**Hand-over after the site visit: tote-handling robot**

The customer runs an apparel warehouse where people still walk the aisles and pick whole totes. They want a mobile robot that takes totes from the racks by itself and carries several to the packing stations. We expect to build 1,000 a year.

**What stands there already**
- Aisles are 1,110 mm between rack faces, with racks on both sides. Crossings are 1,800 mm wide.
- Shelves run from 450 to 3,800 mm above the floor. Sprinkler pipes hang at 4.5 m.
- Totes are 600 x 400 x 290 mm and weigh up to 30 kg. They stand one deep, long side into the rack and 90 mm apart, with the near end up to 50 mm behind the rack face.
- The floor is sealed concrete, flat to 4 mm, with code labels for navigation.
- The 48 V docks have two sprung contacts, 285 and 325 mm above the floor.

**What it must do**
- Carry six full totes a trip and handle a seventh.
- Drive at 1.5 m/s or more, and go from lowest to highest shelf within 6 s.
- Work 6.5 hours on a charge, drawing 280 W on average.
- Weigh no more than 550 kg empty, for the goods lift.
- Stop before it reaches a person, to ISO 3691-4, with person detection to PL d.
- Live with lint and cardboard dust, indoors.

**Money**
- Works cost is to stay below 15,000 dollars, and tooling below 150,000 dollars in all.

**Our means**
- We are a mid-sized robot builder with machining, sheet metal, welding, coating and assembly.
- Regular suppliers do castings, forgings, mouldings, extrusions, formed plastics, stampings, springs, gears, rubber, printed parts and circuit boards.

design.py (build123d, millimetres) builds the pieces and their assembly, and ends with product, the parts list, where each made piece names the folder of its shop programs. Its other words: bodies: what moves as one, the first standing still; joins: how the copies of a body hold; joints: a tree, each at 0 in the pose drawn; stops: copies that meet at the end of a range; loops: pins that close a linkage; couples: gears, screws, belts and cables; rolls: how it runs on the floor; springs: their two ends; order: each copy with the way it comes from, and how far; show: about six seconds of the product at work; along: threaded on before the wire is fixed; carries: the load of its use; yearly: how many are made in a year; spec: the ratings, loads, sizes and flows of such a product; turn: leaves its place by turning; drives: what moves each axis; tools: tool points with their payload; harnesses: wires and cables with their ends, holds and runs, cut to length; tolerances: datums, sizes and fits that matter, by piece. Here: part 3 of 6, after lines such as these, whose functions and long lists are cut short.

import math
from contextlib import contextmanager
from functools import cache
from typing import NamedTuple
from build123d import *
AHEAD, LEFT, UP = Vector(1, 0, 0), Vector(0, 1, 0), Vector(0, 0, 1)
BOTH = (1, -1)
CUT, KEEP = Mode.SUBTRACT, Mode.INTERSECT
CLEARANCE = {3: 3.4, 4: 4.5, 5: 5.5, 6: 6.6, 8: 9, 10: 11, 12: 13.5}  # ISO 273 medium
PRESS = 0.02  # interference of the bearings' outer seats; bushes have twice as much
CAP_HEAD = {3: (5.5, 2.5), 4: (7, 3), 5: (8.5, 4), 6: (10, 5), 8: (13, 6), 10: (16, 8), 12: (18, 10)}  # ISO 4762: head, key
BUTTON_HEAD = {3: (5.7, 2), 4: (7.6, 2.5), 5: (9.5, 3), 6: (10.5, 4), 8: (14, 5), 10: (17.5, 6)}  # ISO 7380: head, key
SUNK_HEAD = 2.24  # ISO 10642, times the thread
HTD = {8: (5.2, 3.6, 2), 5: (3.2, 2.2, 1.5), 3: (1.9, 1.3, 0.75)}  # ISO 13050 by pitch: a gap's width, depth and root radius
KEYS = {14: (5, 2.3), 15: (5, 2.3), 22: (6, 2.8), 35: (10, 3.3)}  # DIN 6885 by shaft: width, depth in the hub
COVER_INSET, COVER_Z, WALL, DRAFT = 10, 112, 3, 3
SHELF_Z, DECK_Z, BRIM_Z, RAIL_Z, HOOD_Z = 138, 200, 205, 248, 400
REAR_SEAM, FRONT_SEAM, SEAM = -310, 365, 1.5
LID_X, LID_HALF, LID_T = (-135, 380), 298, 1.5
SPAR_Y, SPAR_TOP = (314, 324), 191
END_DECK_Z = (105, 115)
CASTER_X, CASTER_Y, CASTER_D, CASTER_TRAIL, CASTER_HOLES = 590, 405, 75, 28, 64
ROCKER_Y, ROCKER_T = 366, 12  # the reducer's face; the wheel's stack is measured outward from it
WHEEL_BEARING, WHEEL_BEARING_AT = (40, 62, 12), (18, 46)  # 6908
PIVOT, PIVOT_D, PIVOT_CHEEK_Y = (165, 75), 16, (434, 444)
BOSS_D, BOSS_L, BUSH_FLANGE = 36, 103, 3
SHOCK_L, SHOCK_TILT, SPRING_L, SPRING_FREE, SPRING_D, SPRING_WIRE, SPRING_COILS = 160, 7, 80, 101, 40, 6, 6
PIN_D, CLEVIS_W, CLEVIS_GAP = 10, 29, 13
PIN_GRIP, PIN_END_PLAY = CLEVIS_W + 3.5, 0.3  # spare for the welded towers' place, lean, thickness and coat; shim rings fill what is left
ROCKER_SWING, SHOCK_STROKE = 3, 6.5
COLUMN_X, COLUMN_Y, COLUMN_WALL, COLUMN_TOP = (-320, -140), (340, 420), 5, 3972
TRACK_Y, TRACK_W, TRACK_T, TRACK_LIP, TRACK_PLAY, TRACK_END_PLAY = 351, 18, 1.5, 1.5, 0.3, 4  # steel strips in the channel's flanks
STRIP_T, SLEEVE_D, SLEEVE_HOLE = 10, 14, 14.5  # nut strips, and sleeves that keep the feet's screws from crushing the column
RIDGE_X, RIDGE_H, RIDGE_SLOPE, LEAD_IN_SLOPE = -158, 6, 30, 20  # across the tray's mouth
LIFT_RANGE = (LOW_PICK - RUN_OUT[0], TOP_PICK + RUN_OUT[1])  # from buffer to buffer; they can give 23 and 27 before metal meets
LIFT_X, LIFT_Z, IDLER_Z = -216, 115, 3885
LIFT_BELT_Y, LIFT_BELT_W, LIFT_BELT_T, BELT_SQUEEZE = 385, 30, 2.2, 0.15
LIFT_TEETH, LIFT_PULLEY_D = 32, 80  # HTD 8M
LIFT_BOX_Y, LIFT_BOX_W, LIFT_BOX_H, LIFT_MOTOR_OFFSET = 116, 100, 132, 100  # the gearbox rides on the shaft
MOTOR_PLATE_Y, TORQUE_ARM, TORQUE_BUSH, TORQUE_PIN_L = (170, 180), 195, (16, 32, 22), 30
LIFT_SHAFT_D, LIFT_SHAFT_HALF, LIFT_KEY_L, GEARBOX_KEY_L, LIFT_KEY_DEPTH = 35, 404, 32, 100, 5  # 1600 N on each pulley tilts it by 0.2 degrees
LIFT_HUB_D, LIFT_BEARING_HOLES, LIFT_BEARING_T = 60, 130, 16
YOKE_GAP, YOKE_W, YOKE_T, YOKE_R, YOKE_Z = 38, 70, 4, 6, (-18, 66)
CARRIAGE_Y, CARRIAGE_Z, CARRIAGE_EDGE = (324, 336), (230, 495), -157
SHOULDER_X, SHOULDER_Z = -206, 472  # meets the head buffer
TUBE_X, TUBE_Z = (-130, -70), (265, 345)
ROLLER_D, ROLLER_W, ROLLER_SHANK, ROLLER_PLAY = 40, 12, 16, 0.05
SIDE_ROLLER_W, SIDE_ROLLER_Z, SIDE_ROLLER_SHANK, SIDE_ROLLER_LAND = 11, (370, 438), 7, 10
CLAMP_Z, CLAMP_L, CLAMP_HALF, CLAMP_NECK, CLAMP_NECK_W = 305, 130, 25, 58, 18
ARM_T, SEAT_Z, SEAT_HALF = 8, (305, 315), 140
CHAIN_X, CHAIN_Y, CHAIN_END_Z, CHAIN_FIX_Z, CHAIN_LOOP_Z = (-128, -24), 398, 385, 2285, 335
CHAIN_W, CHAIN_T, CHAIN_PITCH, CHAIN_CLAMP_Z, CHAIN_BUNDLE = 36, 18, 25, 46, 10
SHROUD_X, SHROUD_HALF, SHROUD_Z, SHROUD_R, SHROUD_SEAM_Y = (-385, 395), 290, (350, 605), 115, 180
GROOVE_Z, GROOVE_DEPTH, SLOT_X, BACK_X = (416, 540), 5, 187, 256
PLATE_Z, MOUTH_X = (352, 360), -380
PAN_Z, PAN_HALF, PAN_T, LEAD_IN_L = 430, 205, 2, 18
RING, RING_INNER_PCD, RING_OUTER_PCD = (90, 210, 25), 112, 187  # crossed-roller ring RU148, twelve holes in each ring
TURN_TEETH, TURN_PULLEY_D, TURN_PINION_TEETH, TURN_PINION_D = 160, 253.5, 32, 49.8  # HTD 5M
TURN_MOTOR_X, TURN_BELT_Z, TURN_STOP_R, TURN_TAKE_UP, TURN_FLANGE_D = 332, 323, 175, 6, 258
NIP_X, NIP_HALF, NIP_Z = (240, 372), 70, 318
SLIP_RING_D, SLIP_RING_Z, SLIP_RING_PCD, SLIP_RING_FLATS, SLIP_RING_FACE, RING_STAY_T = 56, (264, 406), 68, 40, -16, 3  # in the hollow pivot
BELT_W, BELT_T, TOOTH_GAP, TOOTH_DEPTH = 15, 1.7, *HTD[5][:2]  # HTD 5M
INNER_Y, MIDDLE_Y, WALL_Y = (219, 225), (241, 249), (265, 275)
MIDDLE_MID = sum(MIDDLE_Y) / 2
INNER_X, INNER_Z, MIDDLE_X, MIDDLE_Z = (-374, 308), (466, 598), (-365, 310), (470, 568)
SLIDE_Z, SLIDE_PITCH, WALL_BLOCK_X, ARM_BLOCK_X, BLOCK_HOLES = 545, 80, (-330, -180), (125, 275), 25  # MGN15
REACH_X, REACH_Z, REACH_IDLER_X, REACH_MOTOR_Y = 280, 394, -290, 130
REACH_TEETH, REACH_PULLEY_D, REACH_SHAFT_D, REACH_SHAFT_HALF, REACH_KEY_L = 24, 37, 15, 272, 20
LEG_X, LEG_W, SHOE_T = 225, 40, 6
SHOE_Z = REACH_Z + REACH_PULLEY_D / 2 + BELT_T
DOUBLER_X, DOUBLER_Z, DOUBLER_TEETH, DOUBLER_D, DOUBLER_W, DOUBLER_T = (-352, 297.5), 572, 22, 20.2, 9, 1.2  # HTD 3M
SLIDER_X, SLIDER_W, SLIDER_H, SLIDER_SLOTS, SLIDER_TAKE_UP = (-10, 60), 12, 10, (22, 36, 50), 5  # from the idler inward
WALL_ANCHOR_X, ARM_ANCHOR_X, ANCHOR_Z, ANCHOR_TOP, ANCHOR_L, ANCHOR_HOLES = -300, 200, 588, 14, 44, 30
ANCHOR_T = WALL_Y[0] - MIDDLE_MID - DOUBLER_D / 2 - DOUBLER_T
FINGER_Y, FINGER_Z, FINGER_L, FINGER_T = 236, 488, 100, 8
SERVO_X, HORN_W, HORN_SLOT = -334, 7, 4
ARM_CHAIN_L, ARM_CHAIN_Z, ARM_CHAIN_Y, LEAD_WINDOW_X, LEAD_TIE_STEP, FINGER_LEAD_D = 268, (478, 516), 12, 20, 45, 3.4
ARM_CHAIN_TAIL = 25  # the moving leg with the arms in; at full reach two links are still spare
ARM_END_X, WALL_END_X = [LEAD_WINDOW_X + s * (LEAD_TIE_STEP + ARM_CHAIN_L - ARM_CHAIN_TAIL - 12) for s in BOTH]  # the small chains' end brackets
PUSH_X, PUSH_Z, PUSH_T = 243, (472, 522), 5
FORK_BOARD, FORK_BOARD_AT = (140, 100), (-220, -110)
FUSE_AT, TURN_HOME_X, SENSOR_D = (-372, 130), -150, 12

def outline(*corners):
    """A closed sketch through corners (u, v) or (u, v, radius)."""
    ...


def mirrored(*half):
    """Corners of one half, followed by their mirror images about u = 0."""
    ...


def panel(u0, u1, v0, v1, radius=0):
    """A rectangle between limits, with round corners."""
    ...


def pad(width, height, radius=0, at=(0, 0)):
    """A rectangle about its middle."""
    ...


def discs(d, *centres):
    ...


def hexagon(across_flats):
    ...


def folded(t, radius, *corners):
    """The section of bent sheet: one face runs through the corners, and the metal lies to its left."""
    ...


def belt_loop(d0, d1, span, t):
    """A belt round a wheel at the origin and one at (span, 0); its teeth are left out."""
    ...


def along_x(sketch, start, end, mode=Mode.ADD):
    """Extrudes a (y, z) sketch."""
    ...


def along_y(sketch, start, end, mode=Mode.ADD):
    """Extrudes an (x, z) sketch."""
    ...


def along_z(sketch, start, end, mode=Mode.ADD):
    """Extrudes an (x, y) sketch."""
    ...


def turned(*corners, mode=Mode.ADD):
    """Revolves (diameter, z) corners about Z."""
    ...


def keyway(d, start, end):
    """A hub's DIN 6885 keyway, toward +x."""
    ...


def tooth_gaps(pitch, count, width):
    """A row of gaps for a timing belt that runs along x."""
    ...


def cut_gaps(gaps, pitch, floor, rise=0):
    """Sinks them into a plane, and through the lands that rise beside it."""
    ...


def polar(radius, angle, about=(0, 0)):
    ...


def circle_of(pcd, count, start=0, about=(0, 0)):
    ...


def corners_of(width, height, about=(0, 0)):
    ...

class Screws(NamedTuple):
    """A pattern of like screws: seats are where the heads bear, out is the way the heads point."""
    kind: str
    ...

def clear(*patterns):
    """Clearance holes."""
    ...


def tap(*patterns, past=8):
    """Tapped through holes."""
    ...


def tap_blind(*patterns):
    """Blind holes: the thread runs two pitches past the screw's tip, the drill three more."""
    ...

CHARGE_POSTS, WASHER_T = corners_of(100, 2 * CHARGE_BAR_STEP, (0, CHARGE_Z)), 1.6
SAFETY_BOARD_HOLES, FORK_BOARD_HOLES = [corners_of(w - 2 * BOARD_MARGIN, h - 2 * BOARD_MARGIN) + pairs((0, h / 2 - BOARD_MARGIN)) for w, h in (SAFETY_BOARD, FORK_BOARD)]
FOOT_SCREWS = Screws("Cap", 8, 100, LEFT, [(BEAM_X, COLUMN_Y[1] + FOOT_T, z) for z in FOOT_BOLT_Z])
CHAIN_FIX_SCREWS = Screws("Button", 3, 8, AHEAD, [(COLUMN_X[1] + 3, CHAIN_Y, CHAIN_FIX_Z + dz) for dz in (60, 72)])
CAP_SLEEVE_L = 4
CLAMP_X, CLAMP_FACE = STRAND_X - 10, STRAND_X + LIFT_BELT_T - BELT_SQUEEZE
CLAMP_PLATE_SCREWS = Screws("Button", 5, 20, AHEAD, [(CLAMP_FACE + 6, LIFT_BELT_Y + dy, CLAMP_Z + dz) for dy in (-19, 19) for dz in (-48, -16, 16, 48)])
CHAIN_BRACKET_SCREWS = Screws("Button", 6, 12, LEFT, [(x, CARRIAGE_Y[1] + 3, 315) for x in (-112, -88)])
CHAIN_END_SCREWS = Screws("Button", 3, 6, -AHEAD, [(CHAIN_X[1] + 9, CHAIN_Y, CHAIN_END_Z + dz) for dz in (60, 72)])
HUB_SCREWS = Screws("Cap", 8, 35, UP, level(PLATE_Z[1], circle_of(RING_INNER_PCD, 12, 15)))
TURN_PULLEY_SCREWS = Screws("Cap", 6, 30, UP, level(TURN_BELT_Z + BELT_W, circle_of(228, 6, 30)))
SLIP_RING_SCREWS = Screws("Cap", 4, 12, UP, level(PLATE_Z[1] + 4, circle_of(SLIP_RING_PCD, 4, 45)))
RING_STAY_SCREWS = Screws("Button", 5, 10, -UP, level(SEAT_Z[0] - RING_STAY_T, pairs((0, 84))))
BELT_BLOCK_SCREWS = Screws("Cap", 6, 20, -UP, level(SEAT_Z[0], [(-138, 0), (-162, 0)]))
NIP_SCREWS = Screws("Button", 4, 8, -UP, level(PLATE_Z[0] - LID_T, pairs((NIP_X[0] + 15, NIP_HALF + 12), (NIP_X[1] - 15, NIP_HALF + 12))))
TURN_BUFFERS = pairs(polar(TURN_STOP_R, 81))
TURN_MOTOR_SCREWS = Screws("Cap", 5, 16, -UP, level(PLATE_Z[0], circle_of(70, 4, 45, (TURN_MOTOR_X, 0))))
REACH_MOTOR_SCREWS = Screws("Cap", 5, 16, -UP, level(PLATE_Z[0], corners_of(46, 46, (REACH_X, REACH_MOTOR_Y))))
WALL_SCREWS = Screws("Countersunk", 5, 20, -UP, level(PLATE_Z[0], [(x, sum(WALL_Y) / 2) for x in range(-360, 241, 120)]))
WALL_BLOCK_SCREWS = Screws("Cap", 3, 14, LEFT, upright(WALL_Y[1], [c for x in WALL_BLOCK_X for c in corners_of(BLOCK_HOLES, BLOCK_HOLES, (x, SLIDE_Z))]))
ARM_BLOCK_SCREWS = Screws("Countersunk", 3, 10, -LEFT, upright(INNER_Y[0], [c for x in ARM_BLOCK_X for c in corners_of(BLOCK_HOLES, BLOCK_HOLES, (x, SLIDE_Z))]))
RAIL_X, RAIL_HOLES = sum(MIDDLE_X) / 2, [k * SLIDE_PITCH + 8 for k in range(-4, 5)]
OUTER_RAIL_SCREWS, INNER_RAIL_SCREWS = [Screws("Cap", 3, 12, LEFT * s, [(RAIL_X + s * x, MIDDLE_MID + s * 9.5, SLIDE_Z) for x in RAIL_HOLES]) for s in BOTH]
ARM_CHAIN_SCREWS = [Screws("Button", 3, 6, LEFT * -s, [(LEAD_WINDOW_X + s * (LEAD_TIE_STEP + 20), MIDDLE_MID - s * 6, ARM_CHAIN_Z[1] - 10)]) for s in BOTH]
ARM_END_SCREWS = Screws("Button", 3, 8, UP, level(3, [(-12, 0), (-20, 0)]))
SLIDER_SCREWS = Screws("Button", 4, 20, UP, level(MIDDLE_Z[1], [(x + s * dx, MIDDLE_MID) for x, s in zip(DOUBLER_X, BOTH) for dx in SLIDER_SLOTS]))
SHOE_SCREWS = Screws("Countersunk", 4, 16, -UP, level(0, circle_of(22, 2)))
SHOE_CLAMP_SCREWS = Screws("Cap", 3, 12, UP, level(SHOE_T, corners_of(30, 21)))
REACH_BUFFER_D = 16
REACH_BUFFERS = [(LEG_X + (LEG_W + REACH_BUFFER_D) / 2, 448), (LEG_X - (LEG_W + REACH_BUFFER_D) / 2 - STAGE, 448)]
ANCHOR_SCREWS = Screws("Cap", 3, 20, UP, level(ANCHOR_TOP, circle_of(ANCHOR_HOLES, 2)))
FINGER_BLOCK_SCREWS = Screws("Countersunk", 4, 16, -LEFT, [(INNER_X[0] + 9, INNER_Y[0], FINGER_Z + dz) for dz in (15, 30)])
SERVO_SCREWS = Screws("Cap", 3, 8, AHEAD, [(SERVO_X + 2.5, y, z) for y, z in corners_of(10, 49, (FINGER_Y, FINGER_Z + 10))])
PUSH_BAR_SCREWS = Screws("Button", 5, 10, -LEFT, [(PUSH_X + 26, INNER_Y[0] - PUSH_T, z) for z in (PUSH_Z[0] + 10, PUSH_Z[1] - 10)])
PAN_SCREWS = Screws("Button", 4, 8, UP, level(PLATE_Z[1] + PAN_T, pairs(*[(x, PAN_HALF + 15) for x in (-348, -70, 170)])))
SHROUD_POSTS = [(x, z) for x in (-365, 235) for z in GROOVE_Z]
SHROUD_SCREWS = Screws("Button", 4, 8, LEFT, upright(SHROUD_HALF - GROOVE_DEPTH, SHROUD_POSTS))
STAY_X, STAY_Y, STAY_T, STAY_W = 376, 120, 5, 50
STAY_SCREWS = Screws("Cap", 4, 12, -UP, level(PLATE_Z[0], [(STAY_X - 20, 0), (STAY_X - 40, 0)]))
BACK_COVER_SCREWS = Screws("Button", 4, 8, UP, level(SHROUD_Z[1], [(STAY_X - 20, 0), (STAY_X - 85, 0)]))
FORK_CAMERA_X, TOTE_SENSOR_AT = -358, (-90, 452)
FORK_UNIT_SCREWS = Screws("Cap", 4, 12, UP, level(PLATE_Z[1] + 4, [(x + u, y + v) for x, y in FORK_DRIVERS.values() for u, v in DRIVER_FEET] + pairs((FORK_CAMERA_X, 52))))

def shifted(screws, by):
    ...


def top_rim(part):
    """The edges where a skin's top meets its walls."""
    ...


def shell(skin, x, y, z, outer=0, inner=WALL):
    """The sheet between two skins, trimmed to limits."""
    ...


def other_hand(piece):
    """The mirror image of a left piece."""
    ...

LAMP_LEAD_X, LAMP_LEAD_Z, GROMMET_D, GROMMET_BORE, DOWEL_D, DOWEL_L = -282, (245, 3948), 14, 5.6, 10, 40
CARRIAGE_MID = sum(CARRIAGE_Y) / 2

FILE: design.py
def make_clamp_plate():
    with BuildPart() as part:
        along_x(pad(2 * CLAMP_HALF + 2, CLAMP_L, 3, (LIFT_BELT_Y, 0)), CLAMP_FACE, CLAMP_FACE + 6)
        clear(shifted(CLAMP_PLATE_SCREWS, (0, 0, -CLAMP_Z)))
    return part.part


@cache
def make_left_chain_bracket():
    y0, y1, front = CARRIAGE_Y[1] + 3, COLUMN_Y[1] + 6, CHAIN_X[1] + 12
    with BuildPart() as part:
        along_z(folded(3, 3, (-100, y1), (front, y1), (front, y0), (-122, y0)), CHAIN_END_Z, CHAIN_END_Z + 80)
        along_y(outline((-122, 300, 5), (-76, 300, 5), (-40, CHAIN_END_Z), (-122, CHAIN_END_Z)), CARRIAGE_Y[1], y0)
        clear(CHAIN_BRACKET_SCREWS)
        tap(CHAIN_END_SCREWS)
    return part.part


def make_right_chain_bracket():
    return other_hand(make_left_chain_bracket())


# ================================================================ Fork turn
def make_turn_pulley():
    """Fixed to the carriage; the fork pulls itself round it by an endless belt, which stands on the flange."""
    top, bore = TURN_BELT_Z + BELT_W, RING[1] + 0.1
    with BuildPart() as part:
        turned((bore + 1, SEAT_Z[1]), (TURN_FLANGE_D, SEAT_Z[1]), (TURN_FLANGE_D, TURN_BELT_Z), (TURN_PULLEY_D, TURN_BELT_Z), (TURN_PULLEY_D, top),
               (bore, top), (bore, SEAT_Z[1] + 0.5))
        with BuildPart(mode=Mode.PRIVATE) as gap:
            with BuildSketch(Plane.XY.offset(TURN_BELT_Z)):
                SlotOverall(2 * TOOTH_DEPTH, TOOTH_GAP)
            extrude(amount=BELT_W + 1)
        with PolarLocations(TURN_PULLEY_D / 2, TURN_TEETH):
            add(gap.part, mode=CUT)
        clear(TURN_PULLEY_SCREWS)
    return part.part


def make_turn_hub():
    """Its bore centres the slip ring."""
    z0, z1 = SEAT_Z[1] + RING[2], PLATE_Z[0]
    spigot, bore = RING[0] - 0.05, SLIP_RING_D + 0.2
    with BuildPart() as part:
        turned((bore + 1, z0 - 5), (spigot - 1, z0 - 5), (spigot, z0 - 4.5), (spigot, z0), (134, z0), (134, z1), (spigot, z1), (spigot, z1 + 7.5),
               (spigot - 1, z1 + 8), (bore + 1, z1 + 8), (bore, z1 + 7.5), (bore, z0 - 4.5))
        clear(HUB_SCREWS)
        tap_blind(SLIP_RING_SCREWS)
    return part.part


def make_slip_ring_stay():
    """A fork under the deck that keeps the slip ring's stator from turning, and leaves it free otherwise."""
    half = SLIP_RING_FLATS / 2 + 0.4
    with BuildPart() as part:
        along_z(panel(-14, 45, -94, 94, 8) - panel(-30, SLIP_RING_D / 2, -half, half, 5), SEAT_Z[0] - RING_STAY_T, SEAT_Z[0])
        clear(RING_STAY_SCREWS)
    return part.part


LOCK_PIN_D = 8.2


def make_belt_block():
    """Stands clear of the belt; it stops the fork's buffers and takes the transport pin."""
    with BuildPart() as part:
        along_z(pad(60, 20, 0, (-TURN_FLANGE_D / 2 - 31, 0)), SEAT_Z[1], PLATE_Z[0] - 4)
        along_z(discs(LOCK_PIN_D, (-TURN_STOP_R, 0)), SEAT_Z[1], PLATE_Z[0], CUT)
        tap_blind(BELT_BLOCK_SCREWS)
    return part.part


def make_nip_guard():
    """Under the fork, round the turn pinion."""
    z, edge = PLATE_Z[0], NIP_HALF + 22
    with BuildPart() as part:
        along_x(folded(LID_T, 2, *mirrored((edge, z), (NIP_HALF, z), (NIP_HALF, NIP_Z))), *NIP_X)
        clear(NIP_SCREWS)
    return part.part

# ================================================================ Fork
def make_fork_base():
    half, end = WALL_Y[1] + 6, SHROUD_X[1] - 9
    with BuildPart() as part:
        along_z(outline((MOUTH_X, -half, 4), (end, -half, SHROUD_R - 9), (end, half, SHROUD_R - 9), (MOUTH_X, half, 4)), *PLATE_Z)
        along_z(discs(RING[0] + 0.2), *PLATE_Z, CUT)
        with BuildSketch(Plane.XY.offset(PLATE_Z[0])):  # the 60 frame reducer slides in slots to tension its belt
            with Locations((TURN_MOTOR_X, 0)):
                SlotCenterToCenter(TURN_TAKE_UP, 50.3)
            with Locations(*[seat[:2] for seat in TURN_MOTOR_SCREWS.seats]):
                SlotCenterToCenter(TURN_TAKE_UP, 5.8)
        extrude(amount=PLATE_Z[1] - PLATE_Z[0], mode=CUT)
        along_z(discs(LOCK_PIN_D, (-TURN_STOP_R, 0)), *PLATE_Z, CUT)
        along_z(discs(6, *TURN_BUFFERS), *PLATE_Z, CUT)
        along_z(discs(SENSOR_D, (TURN_HOME_X, 0)), *PLATE_Z, CUT)
        along_z(Pos(FORK_BOARD_AT) * discs(3, *FORK_BOARD_HOLES), *PLATE_Z, CUT)
        clear(HUB_SCREWS, REACH_MOTOR_SCREWS, WALL_SCREWS, WALL_SCREWS.side(-1), *[shifted(STAY_SCREWS, (0, s * STAY_Y, 0)) for s in BOTH])
        tap(PAN_SCREWS, FORK_UNIT_SCREWS, NIP_SCREWS)
    return part.part


REACH_BEARING = (REACH_SHAFT_D, 28, 7)  # F6902
REACH_SEAT = REACH_BEARING[1] - PRESS


def make_fork_wall():
    """Its foot is milled square in one setting with the bearing's seat."""
    with BuildPart() as part:
        along_y(outline((MOUTH_X, PLATE_Z[1]), (306, PLATE_Z[1]), (306, 565, 10), (-120, 565, 20), (-160, 596, 20), (MOUTH_X, 596, 4)), *WALL_Y)
        for x0, x1, top in ((-230, -60, 500), (10, 205, 525)):
            along_y(panel(x0, x1, 384, top, 25), *WALL_Y, CUT)
        along_y(discs(REACH_SEAT, (REACH_X, REACH_Z)), *WALL_Y, CUT)
        along_y(pad(17, 8.5, 4, (REACH_IDLER_X, REACH_Z)), *WALL_Y, CUT)  # the idler slides here to tension its belt
        along_y(discs(8, *REACH_BUFFERS), *WALL_Y, CUT)
        along_y(discs(4, *SHROUD_POSTS), *WALL_Y, CUT)
        along_y(discs(3, *circle_of(ANCHOR_HOLES, 2, 0, (WALL_ANCHOR_X, ANCHOR_Z))), *WALL_Y, CUT)
        along_y(discs(ARM_END_SCREWS.d, *[(WALL_END_X - x, ARM_CHAIN_Z[0]) for x, _, _ in ARM_END_SCREWS.seats]), *WALL_Y, CUT)
        clear(WALL_BLOCK_SCREWS)
        tap_blind(WALL_SCREWS)
    return part.part


def make_middle_plate():
    (x0, x1), (z0, z1), leg = MIDDLE_X, MIDDLE_Z, SHOE_Z + SHOE_T
    a, b, seat = LEG_X - LEG_W / 2, LEG_X + LEG_W / 2, z1 - SLIDER_H
    c, d = [x + s * (SLIDER_X[1] + SLIDER_TAKE_UP) for x, s in zip(DOUBLER_X, BOTH)]
    with BuildPart() as part:
        along_y(outline((x0, seat, 1), (x0, 531, 3), (-285, 531, 8), (-285, z0, 5), (a, z0, 5), (a, leg), (b, leg), (b, z0, 5), (x1, z0, 5), (x1, seat, 1),
                        (d, seat, 2), (d, z1, 2), (c, z1, 2), (c, seat, 2)), *MIDDLE_Y)
        along_y(pad(50, 22, 10, (LEAD_WINDOW_X, ARM_CHAIN_Z[1])), *MIDDLE_Y, CUT)  # the finger's lead changes sides here
        tap(OUTER_RAIL_SCREWS, INNER_RAIL_SCREWS, *ARM_CHAIN_SCREWS)
        tap_blind(shifted(SHOE_SCREWS, (LEG_X, MIDDLE_MID, SHOE_Z)), SLIDER_SCREWS)
    return part.part


def slider_slots():
    with BuildSketch(mode=Mode.PRIVATE) as sketch:
        with Locations(*[(x, 0) for x in SLIDER_SLOTS]):
            SlotCenterToCenter(SLIDER_TAKE_UP, CLEARANCE[SLIDER_SCREWS.d])
    return sketch.sketch


def make_idler_slider():
    """Carries a doubling idler, and is levered outward to tension the belt; z from its top."""
    with BuildPart() as part:
        along_x(panel(-SLIDER_W / 2, SLIDER_W / 2, -SLIDER_H, 0), *SLIDER_X)
        along_z(discs(DOUBLING_IDLER.thread), -SLIDER_H, 0, CUT)
        along_z(slider_slots(), -SLIDER_H, 0, CUT)
    return part.part


@cache
def make_left_arm():
    with BuildPart() as part:
        along_y(panel(*INNER_X, *INNER_Z, 4), *INNER_Y)
        along_y(discs(3, *circle_of(ANCHOR_HOLES, 2, 0, (ARM_ANCHOR_X, ANCHOR_Z))), *INNER_Y, CUT)
        along_y(discs(ARM_END_SCREWS.d, *[(ARM_END_X + x, ARM_CHAIN_Z[0]) for x, _, _ in ARM_END_SCREWS.seats]), *INNER_Y, CUT)
        clear(ARM_BLOCK_SCREWS, FINGER_BLOCK_SCREWS)
        tap(PUSH_BAR_SCREWS)
    return part.part


def make_right_arm():
    return other_hand(make_left_arm())


def make_belt_shoe():
    """Under the middle plate's leg; the belt lies in its groove."""
    with BuildPart() as part:
        along_z(pad(LEG_W, 29), -BELT_T, SHOE_T)
        along_z(pad(LEG_W, BELT_W + 0.4), -BELT_T, 0, CUT)
        clear(SHOE_SCREWS, SHOE_CLAMP_SCREWS)
    return part.part


SHOE_GAPS, SHOE_FLOOR = tooth_gaps(5, 8, BELT_W + 0.4), Plane.XY.offset(-BELT_T)
ANCHOR_EDGE, ANCHOR_FACE = DOUBLER_Z - ANCHOR_Z - 2, ANCHOR_T + DOUBLER_T - BELT_SQUEEZE
ANCHOR_GAPS, ANCHOR_FLOOR = tooth_gaps(3, 14, DOUBLER_W + 3.6), Plane((0, ANCHOR_EDGE + 5, ANCHOR_FACE), AHEAD, -UP)


def make_shoe_plate():
    with BuildPart() as part:
        along_z(pad(LEG_W + 4, 29, 2), -BELT_T - SHOE_T, -BELT_T)
        cut_gaps(SHOE_GAPS, 5, SHOE_FLOOR)
        tap(SHOE_CLAMP_SCREWS)
    return part.part


def make_anchor_pad():
    """z from the plate that carries it, y up from its screws. The belt's edge stands on its lip."""
    with BuildPart() as part:
        along_x(panel(ANCHOR_EDGE, 6, 0, ANCHOR_T) + panel(ANCHOR_EDGE, ANCHOR_EDGE + 1.7, 0, ANCHOR_T + 0.9), -ANCHOR_L / 2, ANCHOR_L / 2)
        clear(ANCHOR_SCREWS)
    return part.part


def make_anchor_clamp():
    x = (-ANCHOR_L / 2, ANCHOR_L / 2)
    with BuildPart() as part:
        along_z(panel(*x, ANCHOR_EDGE, 6), ANCHOR_T, ANCHOR_TOP)
        along_z(panel(*x, ANCHOR_EDGE, ANCHOR_EDGE + DOUBLER_W + 3.5), ANCHOR_T, ANCHOR_FACE, CUT)
        cut_gaps(ANCHOR_GAPS, 3, ANCHOR_FLOOR)
        clear(ANCHOR_SCREWS)
    return part.part


FINGER_BUSH, SERVO_SLOT = (12, 14, 20), 41


@cache
def make_left_finger_block():
    z = FINGER_Z + 10
    with BuildPart() as part:
        along_y(panel(INNER_X[0], SERVO_X, z - 29, z + 29), INNER_Y[1], 2 * FINGER_Y - INNER_Y[1])
        along_x(pad(40, SERVO_SLOT, 0, (FINGER_Y, z)), INNER_X[0] + FINGER_BUSH[2], SERVO_X, CUT)
        along_x(discs(FINGER_BUSH[1], (FINGER_Y, FINGER_Z)), INNER_X[0], SERVO_X, CUT)
        tap(FINGER_BLOCK_SCREWS, past=12)
        tap_blind(SERVO_SCREWS)
    return part.part


def make_right_finger_block():
    return other_hand(make_left_finger_block())


SPINDLE_FLATS = 10
FINGER_SCREW = Screws("Button", 6, 12, UP, [(0, 0, FINGER_T + 0.3 + WASHER_T)])


def make_finger_spindle():
    """z outward from the block's front face. Its shoulder takes the pull, the servo's horn lies in its slot, two flats turn the finger."""
    d, back, tip = FINGER_BUSH[0] - 0.05, -FINGER_BUSH[2] - 0.3, FINGER_T + 0.3
    with BuildPart() as part:
        turned((0, back - 7.8), (17, back - 7.8), (18, back - 7.3), (18, back), (d, back), (d, tip - 0.4), (d - 0.8, tip), (0, tip))
        for s in BOTH:
            along_z(panel(s * SPINDLE_FLATS / 2, s * d, -d, d), 0.3, tip, CUT)
        along_z(pad(HORN_W + 0.1, 20), back - 7.8, back - 7.8 + HORN_SLOT, CUT)
        tap_blind(FINGER_SCREW)
    return part.part


def make_finger():
    """Drawn upright, along +y."""
    with BuildPart() as part:
        along_z(outline(*mirrored((12, -12, 11), (12, 30, 20), (6, FINGER_L, 5))), 0.3, FINGER_T + 0.3)
        with BuildSketch():
            Circle(FINGER_BUSH[0] / 2 + 0.1)
            Rectangle(SPINDLE_FLATS + 0.2, 20, mode=KEEP)
        extrude(amount=2 * FINGER_T, mode=CUT)
    return part.part


def make_push_bar():
    y = INNER_Y[0]
    with BuildPart() as part:
        along_z(folded(PUSH_T, PUSH_T, (PUSH_X + 38, y), (PUSH_X, y), (PUSH_X, -y), (PUSH_X + 38, -y)), *PUSH_Z)
        clear(PUSH_BAR_SCREWS, PUSH_BAR_SCREWS.side(-1))
    return part.part


def make_fork_floor():
    """The tote slides up its lead-in and along it; drives and board lie under it."""
    z0, z1, foot = PLATE_Z[1], PAN_Z - PAN_T, PAN_HALF + 23
    half, knee = PAN_HALF - PAN_T, MOUTH_X + LEAD_IN_L
    with BuildPart() as part:
        along_x(folded(PAN_T, 2, (-foot, z0), (-half, z0), (-half, z1), (half, z1), (half, z0), (foot, z0)), knee + 4, BACK_X - 60)
        along_y(folded(PAN_T, 2, (MOUTH_X, z1 - LEAD_IN_L * math.tan(math.radians(LEAD_IN_SLOPE))), (knee, z1), (knee + 6, z1)), 8 - PAN_HALF, PAN_HALF - 8)
        along_y(folded(PAN_T, 2, (BACK_X - 62, z1), (BACK_X + PAN_T, z1), (BACK_X + PAN_T, SHROUD_Z[1] - 6)), 8 - PAN_HALF, PAN_HALF - 8)
        along_y(panel(-200, -130, 300, 400, 10), -300, 300, CUT)  # finger leads
        along_x(discs(12.2, TOTE_SENSOR_AT), BACK_X, BACK_X + PAN_T, CUT)
        clear(PAN_SCREWS)
    return part.part


def make_back_stay():
    z0, z1 = PLATE_Z[1], SHROUD_Z[1] - WALL
    with BuildPart() as part:
        along_y(folded(STAY_T, STAY_T, (STAY_X - 50, z0), (STAY_X, z0), (STAY_X, z1), (STAY_X - 95, z1)), -STAY_W / 2, STAY_W / 2)
        tap(STAY_SCREWS, BACK_COVER_SCREWS)
    return part.part


@cache
def shroud_skin(w):
    """The left panel, formed along +y: its top falls outward by the draft, and two grooves run along it."""
    x1, y1, z1 = SHROUD_X[1] - w, SHROUD_HALF - w, SHROUD_Z[1] - w
    y0 = SHROUD_SEAM_Y - 20 - w
    with BuildPart(mode=Mode.PRIVATE) as skin:
        along_z(outline((-420 - w, 0), (x1, 0), (x1, y1, SHROUD_R - w), (-420 - w, y1)), SHROUD_Z[0] - 20 - w, z1 + 10)
        along_x(outline((0, 0), (300, 0), (300, z1 - 3), (0, z1 + 4.5)), -500, 500, KEEP)
        fillet([edge for edge in top_rim(skin) if edge.center().Y > 1 and edge.center().X > -400], 8 - w)
        along_z(panel(-500, 500, y0, 400), 0, 700, KEEP)
        for z in GROOVE_Z:
            floor, mouth = [Plane.XZ.offset(-y) * panel(-460, SLOT_X + 62 + grow, z - 9 - grow, z + 9 + grow, 6 + grow)
                            for y, grow in ((y1 - GROOVE_DEPTH, 0.4 * w), (y1 + 1, GROOVE_DEPTH + 1 + 0.4 * w))]
            loft([floor, mouth], ruled=True, mode=CUT)
            for y, radius in ((y1, 7 - w), (y1 - GROOVE_DEPTH, 3 + w)):
                fillet([e for e in skin.edges() if abs(e.center().Y - y) < 0.01 and abs(e.center().Z - z) < 20 and e.center().X > -400], radius)
    return skin.part


SHROUD_MOUTH = panel(-500, BACK_X, 100, INNER_Y[1] + 8, 12)
SHROUD_SLOTS = [pad(56, 15, 7, (SLOT_X, z)) for z in GROOVE_Z]


@cache
def make_left_shroud():
    with BuildPart() as part:
        shell(shroud_skin, (SHROUD_X[0], 500), (SHROUD_SEAM_Y, 400), (SHROUD_Z[0], 700))
        along_z(SHROUD_MOUTH, 500, 700, CUT)
        for slot in SHROUD_SLOTS:
            along_y(slot, WALL_Y[1], SHROUD_HALF, CUT)
        clear(SHROUD_SCREWS)
    return part.part


def make_right_shroud():
    return other_hand(make_left_shroud())


@cache
def back_skin(w):
    """The fork's closed end bulges a little between the seams."""
    radius, z0 = 1500 - w, SHROUD_Z[0] - 20
    with BuildPart(mode=Mode.PRIVATE) as skin:
        with Locations(Location((SHROUD_X[1] + 11 - w - radius, 0, z0), 180)):
            Cone(radius, radius - 7, SHROUD_Z[1] - w - z0, align=(Align.CENTER, Align.CENTER, Align.MIN))
        fillet(skin.edges().sort_by(Axis.Z)[-1], 8 - w)
        along_z(panel(BACK_X - 30 - w, 500, -200 - w, 200 + w), 0, 700, KEEP)
    return skin.part


def make_back_cover():
    with BuildPart() as part:
        shell(back_skin, (BACK_X, 500), (SEAM - SHROUD_SEAM_Y, SHROUD_SEAM_Y - SEAM), (SHROUD_Z[0], 700))
        clear(*[shifted(BACK_COVER_SCREWS, (0, s * STAY_Y, 0)) for s in BOTH])
    return part.part


# ================================================================ Standard parts, to their sizes
@cache
def make_screw(kind, d, length):
    tip = min(0.12 * d, 0.6)
    shank = [(0, -length), (d - 2 * tip, -length), (d, tip - length)]
    head, key = CAP_HEAD[d] if kind == "Cap" else BUTTON_HEAD[d]
    top = {"Cap": d, "Button": 0.55 * d}.get(kind, 0)
    with BuildPart() as part:
        if kind == "Cap":
            turned(*shank, (d, 0), (head, 0), (head, 0.9 * d), (0.9 * head, top), (0, top))
        elif kind == "Button":
            turned(*shank, (d, 0), (head, 0), (0.92 * head, 0.4 * top), (0.52 * head, top), (0, top))
        elif kind == "Countersunk":
            turned(*shank, (d, (1 - SUNK_HEAD) * d / 2), (SUNK_HEAD * d, 0), (0, 0))
        else:
            turned(*shank, (d, 0), (0, 0))
            key = d / 2
        along_z(hexagon(key), top - 0.45 * d, top, CUT)
    return part.part


def stud_length(d):
    return {3: 6, 4: 6, 5: 8, 6: 6, 8: 10}[d]


@cache
def make_spacer(d, length):
    """Hexagon spacer, male and female."""
    with BuildPart() as part:
        along_z(hexagon({3: 5.5, 4: 7, 5: 8, 6: 10, 8: 13}[d]), 0, length)
        along_z(discs(d), -stud_length(d), 0)
        along_z(discs(d), max(1.5, length - 2.5 * d), length, CUT)
    return part.part


def ring(bore, outside, width):
    with BuildPart() as part:
        turned((bore, 0), (outside, 0), (outside, width), (bore, width))
    return part.part


def race_d(bearing):
    return bearing[0] + 0.32 * (bearing[1] - bearing[0])


IDLER_BEARING, IDLER_W = (15, 32, 9), YOKE_GAP - 2.4  # 6002


def make_wheel_bearing_inner_ring():
    return ring(WHEEL_BEARING[0], race_d(WHEEL_BEARING), WHEEL_BEARING[2])


def make_wheel_bearing_outer_ring():
    return ring(race_d(WHEEL_BEARING) + 0.04, *WHEEL_BEARING[1:])


def make_idler_bearing_inner_ring():
    return ring(IDLER_BEARING[0], race_d(IDLER_BEARING), IDLER_BEARING[2])


def make_idler_bearing_outer_ring():
    return ring(race_d(IDLER_BEARING) + 0.04, *IDLER_BEARING[1:])


def make_reach_bearing_inner_ring():
    return ring(REACH_BEARING[0], race_d(REACH_BEARING), REACH_BEARING[2])


def make_reach_bearing_outer_ring():
    bore, (_, outside, width) = race_d(REACH_BEARING) + 0.04, REACH_BEARING
    with BuildPart() as part:
        turned((bore, 0), (30.5, 0), (30.5, 1.5), (outside, 1.5), (outside, width), (bore, width))
    return part.part


def pulley_teeth(teeth, d, gap, start, end):
    along_z(discs(gap, *circle_of(d - gap / 3, teeth, 180 / teeth)), start, end, CUT)


def make_lift_idler():
    _, outside, width = IDLER_BEARING
    seat, end = outside - PRESS, IDLER_W / 2
    half = [(28, end - width), (seat, end - width), (seat, end - 0.5), (outside + 1, end), (88, end), (88, end - 1.8), (LIFT_PULLEY_D, end - 1.8)]
    with BuildPart() as part:
        turned(*half, *[(d, -z) for d, z in reversed(half)])
        pulley_teeth(LIFT_TEETH, LIFT_PULLEY_D, HTD[8][0], 1.8 - end, end - 1.8)
    return part.part


def grooved_pin(d, grip, head, groove, clip):
    with BuildPart() as part:
        turned((0, head), (d + 4, head), (d + 4, 0), (d - 0.04, 0), (d - 0.04, -grip), (groove, -grip), (groove, -grip - clip), (d - 0.04, -grip - clip),
               (d - 0.04, -grip - clip - 2), (d - 1.04, -grip - clip - 2.5), (0, -grip - clip - 2.5))
    return part.part


IDLER_GRIP = YOKE_GAP + 2 * YOKE_T + 0.2


def make_idler_axle():
    return grooved_pin(IDLER_BEARING[0], IDLER_GRIP, 2, 12, 1.35)


def make_clevis_pin():
    return grooved_pin(PIN_D, PIN_GRIP, 3, 8, 1.05)


def e_clip(groove, outside, t):
    with BuildPart() as part:
        turned((groove, 0), (outside, 0), (outside, t), (groove, t))
        along_z(panel(0, outside, -0.425 * groove, 0.425 * groove), 0, t, CUT)
    return part.part


def make_pin_clip():
    return e_clip(8, 16, 1)


def make_axle_clip():
    return e_clip(12, 23, 1.3)


def make_circlip():
    with BuildPart() as part:
        turned((37.5, 0), (46, 0), (46, 1.75), (37.5, 1.75))
        along_z(panel(0, 30, -2, 2), 0, 2, CUT)
    return part.part


def make_pin_shims():
    return ring(PIN_D + 0.1, 16, PIN_GRIP - CLEVIS_W - PIN_END_PLAY)


def make_shim_ring():
    return ring(15.1, 20, 1)


def make_finger_washer():
    return ring(6.4, 18, WASHER_T)


def make_terminal_washer():
    return make_finger_washer()


def flange_nut(d, across_flats, flange):
    with BuildPart() as part:
        along_z(hexagon(across_flats), 0, d)
        along_z(discs(flange), 0, 1.5)
        along_z(discs(d), 0, d, CUT)
    return part.part


def make_foot_sleeve():
    return ring(CLEARANCE[FOOT_SCREWS.d], SLEEVE_D, COLUMN_Y[1] - COLUMN_Y[0] - COLUMN_WALL)


def make_cap_sleeve():
    return ring(4.2, 8, CAP_SLEEVE_L)


def make_idler_nut():
    return flange_nut(8, 13, 17)


def make_track_roller_nut():
    return flange_nut(12, 18, 26)


def make_side_roller_nut():
    return flange_nut(6, 10, 14)


def make_tie_nut():
    return make_idler_nut()


def make_fuse_nut():
    return make_side_roller_nut()


def make_finger_bush():
    bore, seat, length = FINGER_BUSH
    return ring(bore, seat + 2 * PRESS, length)


def make_rocker_bush():
    with BuildPart() as part:
        turned((PIVOT_D, -22), (22 + 2 * PRESS, -22), (22 + 2 * PRESS, 0), (28, 0), (28, BUSH_FLANGE), (PIVOT_D, BUSH_FLANGE))
    return part.part


PIVOT_L = PIVOT_CHEEK_Y[0] - SPAR_Y[0]


def shoulder_screw(length):
    with BuildPart() as part:
        turned((0, 11), (24, 11), (24, 0), (PIVOT_D - 0.04, 0), (PIVOT_D - 0.04, -length), (12, -length), (12, -length - 18), (0, -length - 18))
        along_z(hexagon(8), 5, 11, CUT)
    return part.part


def make_pivot_screw():
    return shoulder_screw(PIVOT_L)


def make_torque_pin():
    return shoulder_screw(TORQUE_PIN_L)


def make_torque_bush():
    return ring(*TORQUE_BUSH)


def make_dowel():
    with BuildPart() as part:
        along_z(discs(DOWEL_D), 0, DOWEL_L)
        chamfer(part.edges().filter_by(GeomType.CIRCLE), 0.5)
    return part.part


def parallel_key(width, height, length):
    with BuildPart() as part:
        with BuildSketch():
            SlotOverall(length, width, rotation=90)
        extrude(amount=height)
    return part.part


def make_lift_key():
    return parallel_key(10, 8, LIFT_KEY_L)


def make_gearbox_key():
    return parallel_key(10, 8, GEARBOX_KEY_L)


def make_reach_key():
    return parallel_key(5, 5, REACH_KEY_L)


def make_slot_nut():
    with BuildPart() as part:
        along_y(outline(*mirrored((3.9, -0.6), (3.9, -2.2), (7.8, -2.2), (7.8, -4.8), (4.6, -8))), -8, 8)
        along_z(discs(6), -8, 0, CUT)
    return part.part


def make_corner_screw():
    with BuildPart() as part:
        turned((0, -9.5), (0.8, -9.5), (4.2, -6.1), (4.2, 0), (8, 0), (8, 2), (5.2, 3.5), (0, 3.5))
    return part.part


def thin_nut(d, across_flats):
    with BuildPart() as part:
        along_z(hexagon(across_flats), 0, 4)
        along_z(discs(d), 0, 4, CUT)
    return part.part


def make_panel_nut():
    return thin_nut(22, 27)


def make_sensor_nut():
    return thin_nut(SENSOR_D, 17)


def buffer(d, height, thread, length):
    with BuildPart() as part:
        turned((0, -length), (thread, -length), (thread, 0), (d, 0), (d, height, d / 8), (0, height))
    return part.part


def make_lift_buffer():
    return buffer(30, TUBE_Z[0] + LIFT_RANGE[0] - DECK_Z + WALL, 8, 10)


def make_head_buffer():
    return buffer(40, COLUMN_TOP - SHOULDER_Z - LIFT_RANGE[1], 8, 10)


def make_turn_buffer():
    return buffer(20, 12, 6, 8)


def make_reach_buffer():
    return buffer(REACH_BUFFER_D, 23, 8, 10)


# ================================================================ Bought drive parts
def make_caster_plate():
    top = END_DECK_Z[0]
    with BuildPart() as part:
        along_z(pad(82, 82, 9), top - 8, top)
        turned((0, top - 8), (68, top - 8), (68, top - 14), (30, top - 14), (30, top - 23), (0, top - 23))
        along_z(discs(8, *corners_of(CASTER_HOLES, CASTER_HOLES)), top - 8, top, CUT)
    return part.part


def make_caster_fork():
    top, axle = END_DECK_Z[0] - 14, (-CASTER_TRAIL, CASTER_D / 2)
    with BuildPart() as part:
        along_z(discs(72), top - 12, top)
        along_y(outline((30, top - 12), (-32, top - 12), (axle[0] - 14, axle[1] - 14, 12), (axle[0] + 14, axle[1] - 14, 12)), -7, 7)
        along_z(discs(30.06), top - 9.5, top, CUT)
        along_y(discs(12.06, axle), -7, 7, CUT)
    return part.part


def make_caster_wheel():
    half = [(0, 33), (18, 33), (18, 29), (44, 29), (48, 33), (CASTER_D, 33, 4), (CASTER_D, 8, 3), (22, 8), (22, 7.05), (12, 7.05)]
    with BuildPart() as part:
        turned(*half, *[(c[0], -c[1], *c[2:]) for c in reversed(half)])
    return part.part


def clevis(eye, way):
    """A shock absorber's forked end and spring seat; the pin lies along x."""
    seat = eye + way * (SHOCK_L - SPRING_L) / 2
    along_x(panel(-11, 11, eye - way * 11, seat - way * 2, 4), -CLEVIS_W / 2, CLEVIS_W / 2)
    along_x(pad(30, 46, 0, (0, eye)), -CLEVIS_GAP / 2, CLEVIS_GAP / 2, CUT)
    along_x(discs(PIN_D, (0, eye)), -CLEVIS_W, CLEVIS_W, CUT)
    along_z(discs(SPRING_D + 2), seat - way * 6, seat)


def make_shock_barrel():
    with BuildPart() as part:
        clevis(0, 1)
        turned((0, 40), (24, 40), (24, 105), (10.05, 105), (10.05, 85 + SHOCK_STROKE), (18.05, 85 + SHOCK_STROKE), (18.05, 70 - SHOCK_STROKE), (0, 70 - SHOCK_STROKE))
    return part.part


def make_shock_rod():
    with BuildPart() as part:
        clevis(SHOCK_L, -1)
        turned((0, 70), (18, 70), (18, 85), (10, 85), (10, 120), (0, 120))
    return part.part


def make_wheel_spring():
    with BuildPart() as part:
        with BuildLine():
            coil = Helix((SPRING_L - SPRING_WIRE) / SPRING_COILS, SPRING_L - SPRING_WIRE, (SPRING_D - SPRING_WIRE) / 2, (0, 0, SPRING_WIRE / 2))
        with BuildSketch(Plane(coil @ 0, z_dir=coil % 0)):
            Circle(SPRING_WIRE / 2)
        sweep(is_frenet=True)
    return part.part


class Gearmotor(NamedTuple):
    """A servo with brake and encoder behind a planetary reducer; z from the flange's face."""
    flange: int
    pilot: int
    circle: int
    screw: int
    reducer: int
    frame: int
    length: int
    shaft: int
    reach: int

    def holes(self):
        return circle_of(self.circle, 4, 45)


WHEEL_MOTOR = Gearmotor(90, 80, 100, 6, 115, 80, 295, 22, 50)
TURN_MOTOR = Gearmotor(60, 50, 70, 5, 75, 60, 228, 14, 38)
WHEEL_SOCKETS, LIFT_SOCKETS, TURN_LEADS, REACH_LEADS = (-221, -261), (-266, -311), (-175, -212), (-165, -200)
WHEEL_SOCKET_X, LIFT_SOCKET_AT = 52, (22 - LIFT_MOTOR_OFFSET, 70)
GEARBOX_COLLAR_Z = LIFT_BOX_W / 2 + 8
CARRIER_Z = (-30, -20)  # a reducer's planet carrier, which its own bearings locate both ways


def gearmotor_case(m):
    along_z(pad(m.flange, m.flange, m.screw), -14, 0)
    along_z(discs(m.pilot - 0.03), 0, 4)
    along_z(discs(m.flange - 4), 30 - m.reducer, -14)  # ring gear
    along_z(pad(m.frame + 2, m.frame + 2, 7), -m.reducer - 10, 30 - m.reducer)  # adapter and motor flange
    along_z(pad(m.frame, m.frame, m.frame / 6), 75 - m.length, -m.reducer - 10)  # stator
    along_z(pad(m.frame - 3, m.frame - 3, m.frame / 6), 30 - m.length, 75 - m.length)  # brake
    along_z(pad(m.frame - 6, m.frame - 6, m.frame / 4), -m.length, 30 - m.length)  # encoder
    along_z(discs(m.screw, *m.holes()), -14, 0, CUT)
    along_z(discs(m.shaft + 5.04), CARRIER_Z[0], 4, CUT)
    along_z(discs(2 * m.shaft + 0.04), *CARRIER_Z, CUT)


def gearmotor_shaft(m, key_start, shoulder=6):
    width, depth = KEYS[m.shaft]
    with BuildPart() as part:
        turned((0, CARRIER_Z[0]), *[(2 * m.shaft, z) for z in CARRIER_Z], (m.shaft + 5, CARRIER_Z[1]), (m.shaft + 5, shoulder),
               (m.shaft - 0.02, shoulder), (m.shaft - 0.02, m.reach - 1), (m.shaft - 2, m.reach), (0, m.reach))
        along_x(panel(-width / 2, width / 2, key_start, m.reach - 2, width / 2 - 0.1), 0, m.shaft / 2 + depth - 0.3)
    return part.part


def make_wheel_gearmotor():
    with BuildPart() as part:
        gearmotor_case(WHEEL_MOTOR)
        for d, z in zip((26, 15), WHEEL_SOCKETS):
            along_x(discs(d, (0, z)), 0, WHEEL_SOCKET_X)
    return part.part


def make_wheel_gearmotor_shaft():
    return gearmotor_shaft(WHEEL_MOTOR, 16, ROCKER_T)

def make_lift_gearmotor():
    """A closed parallel-shaft gearbox with a hollow shaft along y and a torque eye; the servo lies beside the lift shaft."""
    half, high, motor, (x, z) = LIFT_BOX_W / 2, LIFT_BOX_H / 2, (-LIFT_MOTOR_OFFSET, 0), LIFT_SOCKET_AT
    with BuildPart() as part:
        along_y(panel(motor[0] - high, high, -high, high, 24), -half, half)
        along_y(panel(-TORQUE_ARM - 24, motor[0], -24, 24, 20) - discs(TORQUE_BUSH[1], (-TORQUE_ARM, 0)), half - TORQUE_BUSH[2], half)
        along_y(pad(112, 112, 7, motor), -91, -half)  # adapter and motor flange
        along_y(pad(110, 110, 18, motor), LIFT_SOCKETS[0], -91)  # stator
        along_y(pad(107, 107, 18, motor), *LIFT_SOCKETS)  # brake
        along_y(pad(104, 104, 27, motor), LIFT_SOCKETS[1] - 30, LIFT_SOCKETS[1])  # encoder
        for y in LIFT_SOCKETS:
            along_x(panel(y - 14, y + 14, 40, z + 14, 10), motor[0] - 14, x)
        along_z(Pos(-50, 0) * hexagon(14), high, high + 6)  # oil plug
        along_y(discs(50.04), -half, half, CUT)
    return part.part


def make_lift_gearmotor_shaft():
    bore, face, end = LIFT_SHAFT_D + 0.02, LIFT_BOX_W / 2 + 0.02, GEARBOX_COLLAR_Z + 8
    with BuildPart() as part:
        turned((bore, -face - 3), (LIFT_HUB_D, -face - 3), (LIFT_HUB_D, -face), (50, -face), (50, face), (LIFT_HUB_D, face), (LIFT_HUB_D, end), (bore, end))
        keyway(LIFT_SHAFT_D, -end, end)
        along_x(discs(6, (0, GEARBOX_COLLAR_Z)), 0, LIFT_HUB_D, CUT)
    return part.part


def make_turn_gearmotor():
    with BuildPart() as part:
        gearmotor_case(TURN_MOTOR)
        along_y(discs(14, *[(0, z) for z in TURN_LEADS]), 0, 38)
    return part.part


def make_turn_gearmotor_shaft():
    return gearmotor_shaft(TURN_MOTOR, 10)


def make_reach_gearmotor():
    """A right-angle reducer with a hollow shaft along y; the servo lies toward -x."""
    foot = PLATE_Z[1] - REACH_Z
    with BuildPart() as part:
        along_y(panel(-31, 31, foot, 31, 2), -31, 31)
        along_x(discs(56), -75, -31)
        along_x(pad(60, 60, 6), -100, -75)
        along_x(pad(58, 58, 10), -185, -100)
        along_x(pad(54, 54, 15), -215, -185)
        along_y(discs(14, *[(x, 0) for x in REACH_LEADS]), -38, 0)
        along_y(discs(25.04), -31, 31, CUT)
        along_z(discs(5, *corners_of(46, 46)), foot, foot + 12, CUT)
    return part.part


def make_reach_gearmotor_shaft():
    with BuildPart() as part:
        turned((15.02, -34), (30, -34), (30, -31.02), (25, -31.02), (25, 31.02), (30, 31.02), (30, 34), (15.02, 34))
        keyway(REACH_SHAFT_D, -34, 34)
    return part.part


def make_flange_bearing_housing():
    with BuildPart() as part:
        along_z(outline((100, 0, 17), (0, 50, 38), (-100, 0, 17), (0, -50, 38)), 0, LIFT_BEARING_T)
        along_z(discs(84), 0, 30)
        along_z(discs(52.04), 0, 30, CUT)
        along_z(discs(14, *circle_of(LIFT_BEARING_HOLES, 2)), 0, LIFT_BEARING_T, CUT)
    return part.part


COLLAR_D, COLLAR_SCREW_Z = 56, 37


def make_flange_bearing_insert():
    with BuildPart() as part:
        turned((LIFT_SHAFT_D, 2), (52, 2), (52, 30.02), (COLLAR_D, 30.02), (COLLAR_D, 43), (LIFT_SHAFT_D, 43))
        along_x(discs(6, (0, COLLAR_SCREW_Z)), 0, COLLAR_D, CUT)
    return part.part


def timing_pulley(teeth, d, gap, width, bore, hub_d, hub_l, nose=0):
    """z from the belt's middle; flanged, with a keyed hub and a set screw toward +z."""
    edge = width / 2 + 1
    with BuildPart() as part:
        along_z(discs(d), -edge, edge)
        pulley_teeth(teeth, d, gap, -edge, edge)
        for s in BOTH:
            along_z(discs(d + 6), s * edge, s * (edge + 1.5))
        along_z(discs(hub_d), edge, edge + 1.5 + hub_l)
        if nose:
            along_z(discs(bore + 4), -nose, -edge)
        along_z(discs(bore + 0.02), -50, 50, CUT)
        keyway(bore, -50, 50)
        along_x(discs(5, (0, edge + 1.5 + hub_l / 2)), 0, hub_d, CUT)
    return part.part


def make_lift_pulley():
    return timing_pulley(LIFT_TEETH, LIFT_PULLEY_D, HTD[8][0], LIFT_BELT_W, LIFT_SHAFT_D, LIFT_HUB_D, 10)


def make_turn_pinion():
    return timing_pulley(TURN_PINION_TEETH, TURN_PINION_D, TOOTH_GAP, BELT_W, TURN_MOTOR.shaft, 34, 10)


def make_reach_pulley():
    return timing_pulley(REACH_TEETH, REACH_PULLEY_D, TOOTH_GAP, BELT_W, REACH_SHAFT_D, 32, 10, WALL_Y[0] - 1.6 - MIDDLE_MID)


def belt(d0, d1, span, width, t):
    with BuildPart() as part:
        along_z(belt_loop(d0, d1, span, t), -width / 2, width / 2)
    return part.part


def make_lift_belt():
    return belt(LIFT_PULLEY_D, LIFT_PULLEY_D, IDLER_Z - LIFT_Z, LIFT_BELT_W, LIFT_BELT_T)


def make_turn_belt():
    return belt(TURN_PULLEY_D, TURN_PINION_D, TURN_MOTOR_X, BELT_W, BELT_T)


def make_reach_belt():
    return belt(REACH_PULLEY_D, REACH_PULLEY_D, REACH_X - REACH_IDLER_X, BELT_W, BELT_T)


def make_doubling_belt():
    return belt(DOUBLER_D, DOUBLER_D, DOUBLER_X[1] - DOUBLER_X[0], DOUBLER_W, DOUBLER_T)


class Roller(NamedTuple):
    """A wheel that comes on its sealed bearings and stud; z from the face that it is screwed to."""
    thread: int
    length: float
    collar: float
    core: float
    d: float
    width: float
    flange: float = 0
    shank: float = 0
    grip: float = 0


TRACK_ROLLER = Roller(12, 26, TRACK_Y - ROLLER_W / 2 - CARRIAGE_Y[1], 20, ROLLER_D, ROLLER_W, shank=ROLLER_SHANK, grip=CARRIAGE_Y[1] - CARRIAGE_Y[0] - 2)
SIDE_ROLLER = Roller(6, 18, 1.5, 9, 2 * (COLUMN_Y[0] - CARRIAGE_MID - ROLLER_PLAY), SIDE_ROLLER_W, shank=SIDE_ROLLER_SHANK, grip=SIDE_ROLLER_LAND - 2)
REACH_IDLER = Roller(8, 20, 10, 14, REACH_PULLEY_D, 20, 1.5)
DOUBLING_IDLER = Roller(6, 9, 2.5, 8, DOUBLER_D, 12, 1)


def roller_stud(r):
    top = r.collar + r.width
    with BuildPart() as part:
        turned((0, -r.length), (r.thread, -r.length), (r.thread, 0), (r.core + 2, 0), (r.core + 2, r.collar - 0.02), (r.core, r.collar - 0.02), (r.core, top - 1.98),
               (r.core + 2, top - 1.98), (r.core + 2, top), (0, top))
        along_z(hexagon(BUTTON_HEAD[min(r.thread, 10)][1]), top - 4, top, CUT)
        if r.shank:  # it is turned by a key in its tip, and held while the nut is tightened
            along_z(discs(r.shank - 0.02), -r.grip, 0)
            along_z(hexagon(r.thread / 2), -r.length, 4 - r.length, CUT)
    return part.part


def roller_wheel(r):
    low, top, f = r.collar, r.collar + r.width, r.flange
    tread = [(r.d + 5, low), (r.d + 5, low + f), (r.d, low + f), (r.d, top - f), (r.d + 5, top - f), (r.d + 5, top)] if f else [(r.d, low, 1.5), (r.d, top, 1.5)]
    with BuildPart() as part:
        turned((r.core + 0.04, low), *tread, (r.core + 3, top), (r.core + 3, top - 2), (r.core + 0.04, top - 2))
    return part.part


def make_track_roller_stud():
    return roller_stud(TRACK_ROLLER)


def make_track_roller():
    return roller_wheel(TRACK_ROLLER)


def make_side_roller_stud():
    return roller_stud(SIDE_ROLLER)


def make_side_roller():
    return roller_wheel(SIDE_ROLLER)


def make_reach_idler_stud():
    return roller_stud(REACH_IDLER)


def make_reach_idler():  # teeth HTD 5M
    r = REACH_IDLER
    with BuildPart() as part:
        add(roller_wheel(r))
        pulley_teeth(REACH_TEETH, r.d, TOOTH_GAP, r.collar + r.flange, r.collar + r.width - r.flange)
    return part.part


def make_doubling_idler_stud():
    return roller_stud(DOUBLING_IDLER)


def make_doubling_idler():
    r = DOUBLING_IDLER
    with BuildPart() as part:
        add(roller_wheel(r))
        pulley_teeth(DOUBLER_TEETH, r.d, HTD[3][0], r.collar + r.flange, r.collar + r.width - r.flange)
    return part.part


def rail_section(play=0):
    return outline(*mirrored((7.5 + play, 0), (7.5 + play, 6), (6.3 + play, 7.2), (7.5 + play, 8.4), (7.5 + play, 10 + play)))


def make_ball_rail():
    half = (MIDDLE_X[1] - MIDDLE_X[0]) / 2
    with BuildPart() as part:
        along_x(rail_section(), -half, half)
        with Locations(*[(x, 0, 10) for x in range(RAIL_HOLES[0], RAIL_HOLES[-1] + 1, SLIDE_PITCH // 2)]):  # every second one is screwed
            CounterBoreHole(1.75, 3, 4.5)
    return part.part


def make_rail_block():
    with BuildPart() as part:
        along_x(panel(-16, 16, 4, 16), -21.7, 21.7)
        along_x(panel(-15.5, 15.5, 4.2, 15.5), -29.4, 29.4)
        along_x(rail_section(0.03), -30, 30, CUT)
        along_z(discs(3, *corners_of(BLOCK_HOLES, BLOCK_HOLES)), 10.5, 16, CUT)
    return part.part


def make_chain_end():
    """z from where the energy chain is pinned to it."""
    half = CHAIN_W / 2
    with BuildPart() as part:
        along_x(panel(-half - 2, half + 2, -7, 79, 3), -12, -CHAIN_T / 2)
        for s in BOTH:
            along_y(outline((-10, -4), (-10, 52), (8, 52), (8, -7, 6), (-8, -7)), s * half, s * (half + 2))
        along_z(panel(-10, 8, -half, half), CHAIN_CLAMP_Z - 6, CHAIN_CLAMP_Z + 6)
        along_z(discs(CHAIN_BUNDLE), 0, 60, CUT)
        along_y(discs(6), -CHAIN_W, CHAIN_W, CUT)
        along_x(discs(CLEARANCE[CHAIN_FIX_SCREWS.d], *[(0, z - CHAIN_FIX_Z) for _, _, z in CHAIN_FIX_SCREWS.seats]), -12, -8, CUT)
    return part.part


def chain_links(long_leg, short_leg, radius, t, width, pitch, wall):
    """Side bands and crossbars of an energy chain that hangs in a U about the origin, the long leg at -x."""
    bends = round(math.pi * radius / pitch)
    joints = [Location((-radius, z), 180) for z in range(pitch, long_leg - pitch // 2, pitch)] + [Location((radius, z)) for z in range(pitch, short_leg - pitch // 2, pitch)]
    joints += [Location(polar(radius, angle), angle) for angle in (180 + 180 * k / bends for k in range(bends))]
    with BuildSketch(mode=Mode.PRIVATE) as band:
        add(discs(2 * radius + t) - discs(2 * radius - t) - panel(-2 * radius, 2 * radius, 0, 2 * radius))
        add([pad(t, leg, 0, (x, leg / 2)) for x, leg in ((-radius, long_leg), (radius, short_leg))])
    with BuildSketch(mode=Mode.PRIVATE) as openings:
        with Locations(*joints):
            Rectangle(t + 2, 0.36 * pitch)
    with BuildSketch(mode=Mode.PRIVATE) as notches:
        with Locations(*joints), GridLocations(t, 1, 2, 1):
            Rectangle(0.5 * t, 0.06 * pitch)
    along_y(band.sketch - notches.sketch, -width / 2, width / 2)
    inside = t - 2 * wall
    way = discs(2 * radius + inside) - discs(2 * radius - inside) - panel(-2 * radius, 2 * radius, 0, 2 * radius)
    along_y(way + [pad(inside, long_leg, 0, (s * radius, long_leg / 2)) for s in BOTH] + openings.sketch, wall - width / 2, width / 2 - wall, CUT)


def make_energy_chain():
    radius, pin = (CHAIN_X[1] - CHAIN_X[0]) / 2, CHAIN_FIX_Z - CHAIN_LOOP_Z
    with BuildPart() as part:
        chain_links(pin + 7, CHAIN_END_Z - CHAIN_LOOP_Z + 7, radius, CHAIN_T - 0.4, CHAIN_W - 0.2, CHAIN_PITCH, 2.5)
        for s in BOTH:
            along_y(discs(5.9, (-radius, pin)), s * (CHAIN_W / 2 - 1), s * (CHAIN_W / 2 + 0.7))
    return part.part


@cache
def make_left_arm_chain():
    radius, end = (ARM_CHAIN_Z[1] - ARM_CHAIN_Z[0]) / 2, ARM_CHAIN_L - 13
    with BuildPart() as part:
        chain_links(end, ARM_CHAIN_TAIL, radius, 9, 10, 15, 1.2)
        along_y(panel(-radius - 4.5, 15 - radius, end - 13, end), -4, -8)  # end lug
        along_y(panel(4.5 - radius, 20 - radius, end - 20, end), -4, -6, CUT)
        along_y(discs(CLEARANCE[3], (10 - radius, ARM_CHAIN_L - 20)), 0, -8, CUT)
    return part.part


def make_right_arm_chain():
    return other_hand(make_left_arm_chain())
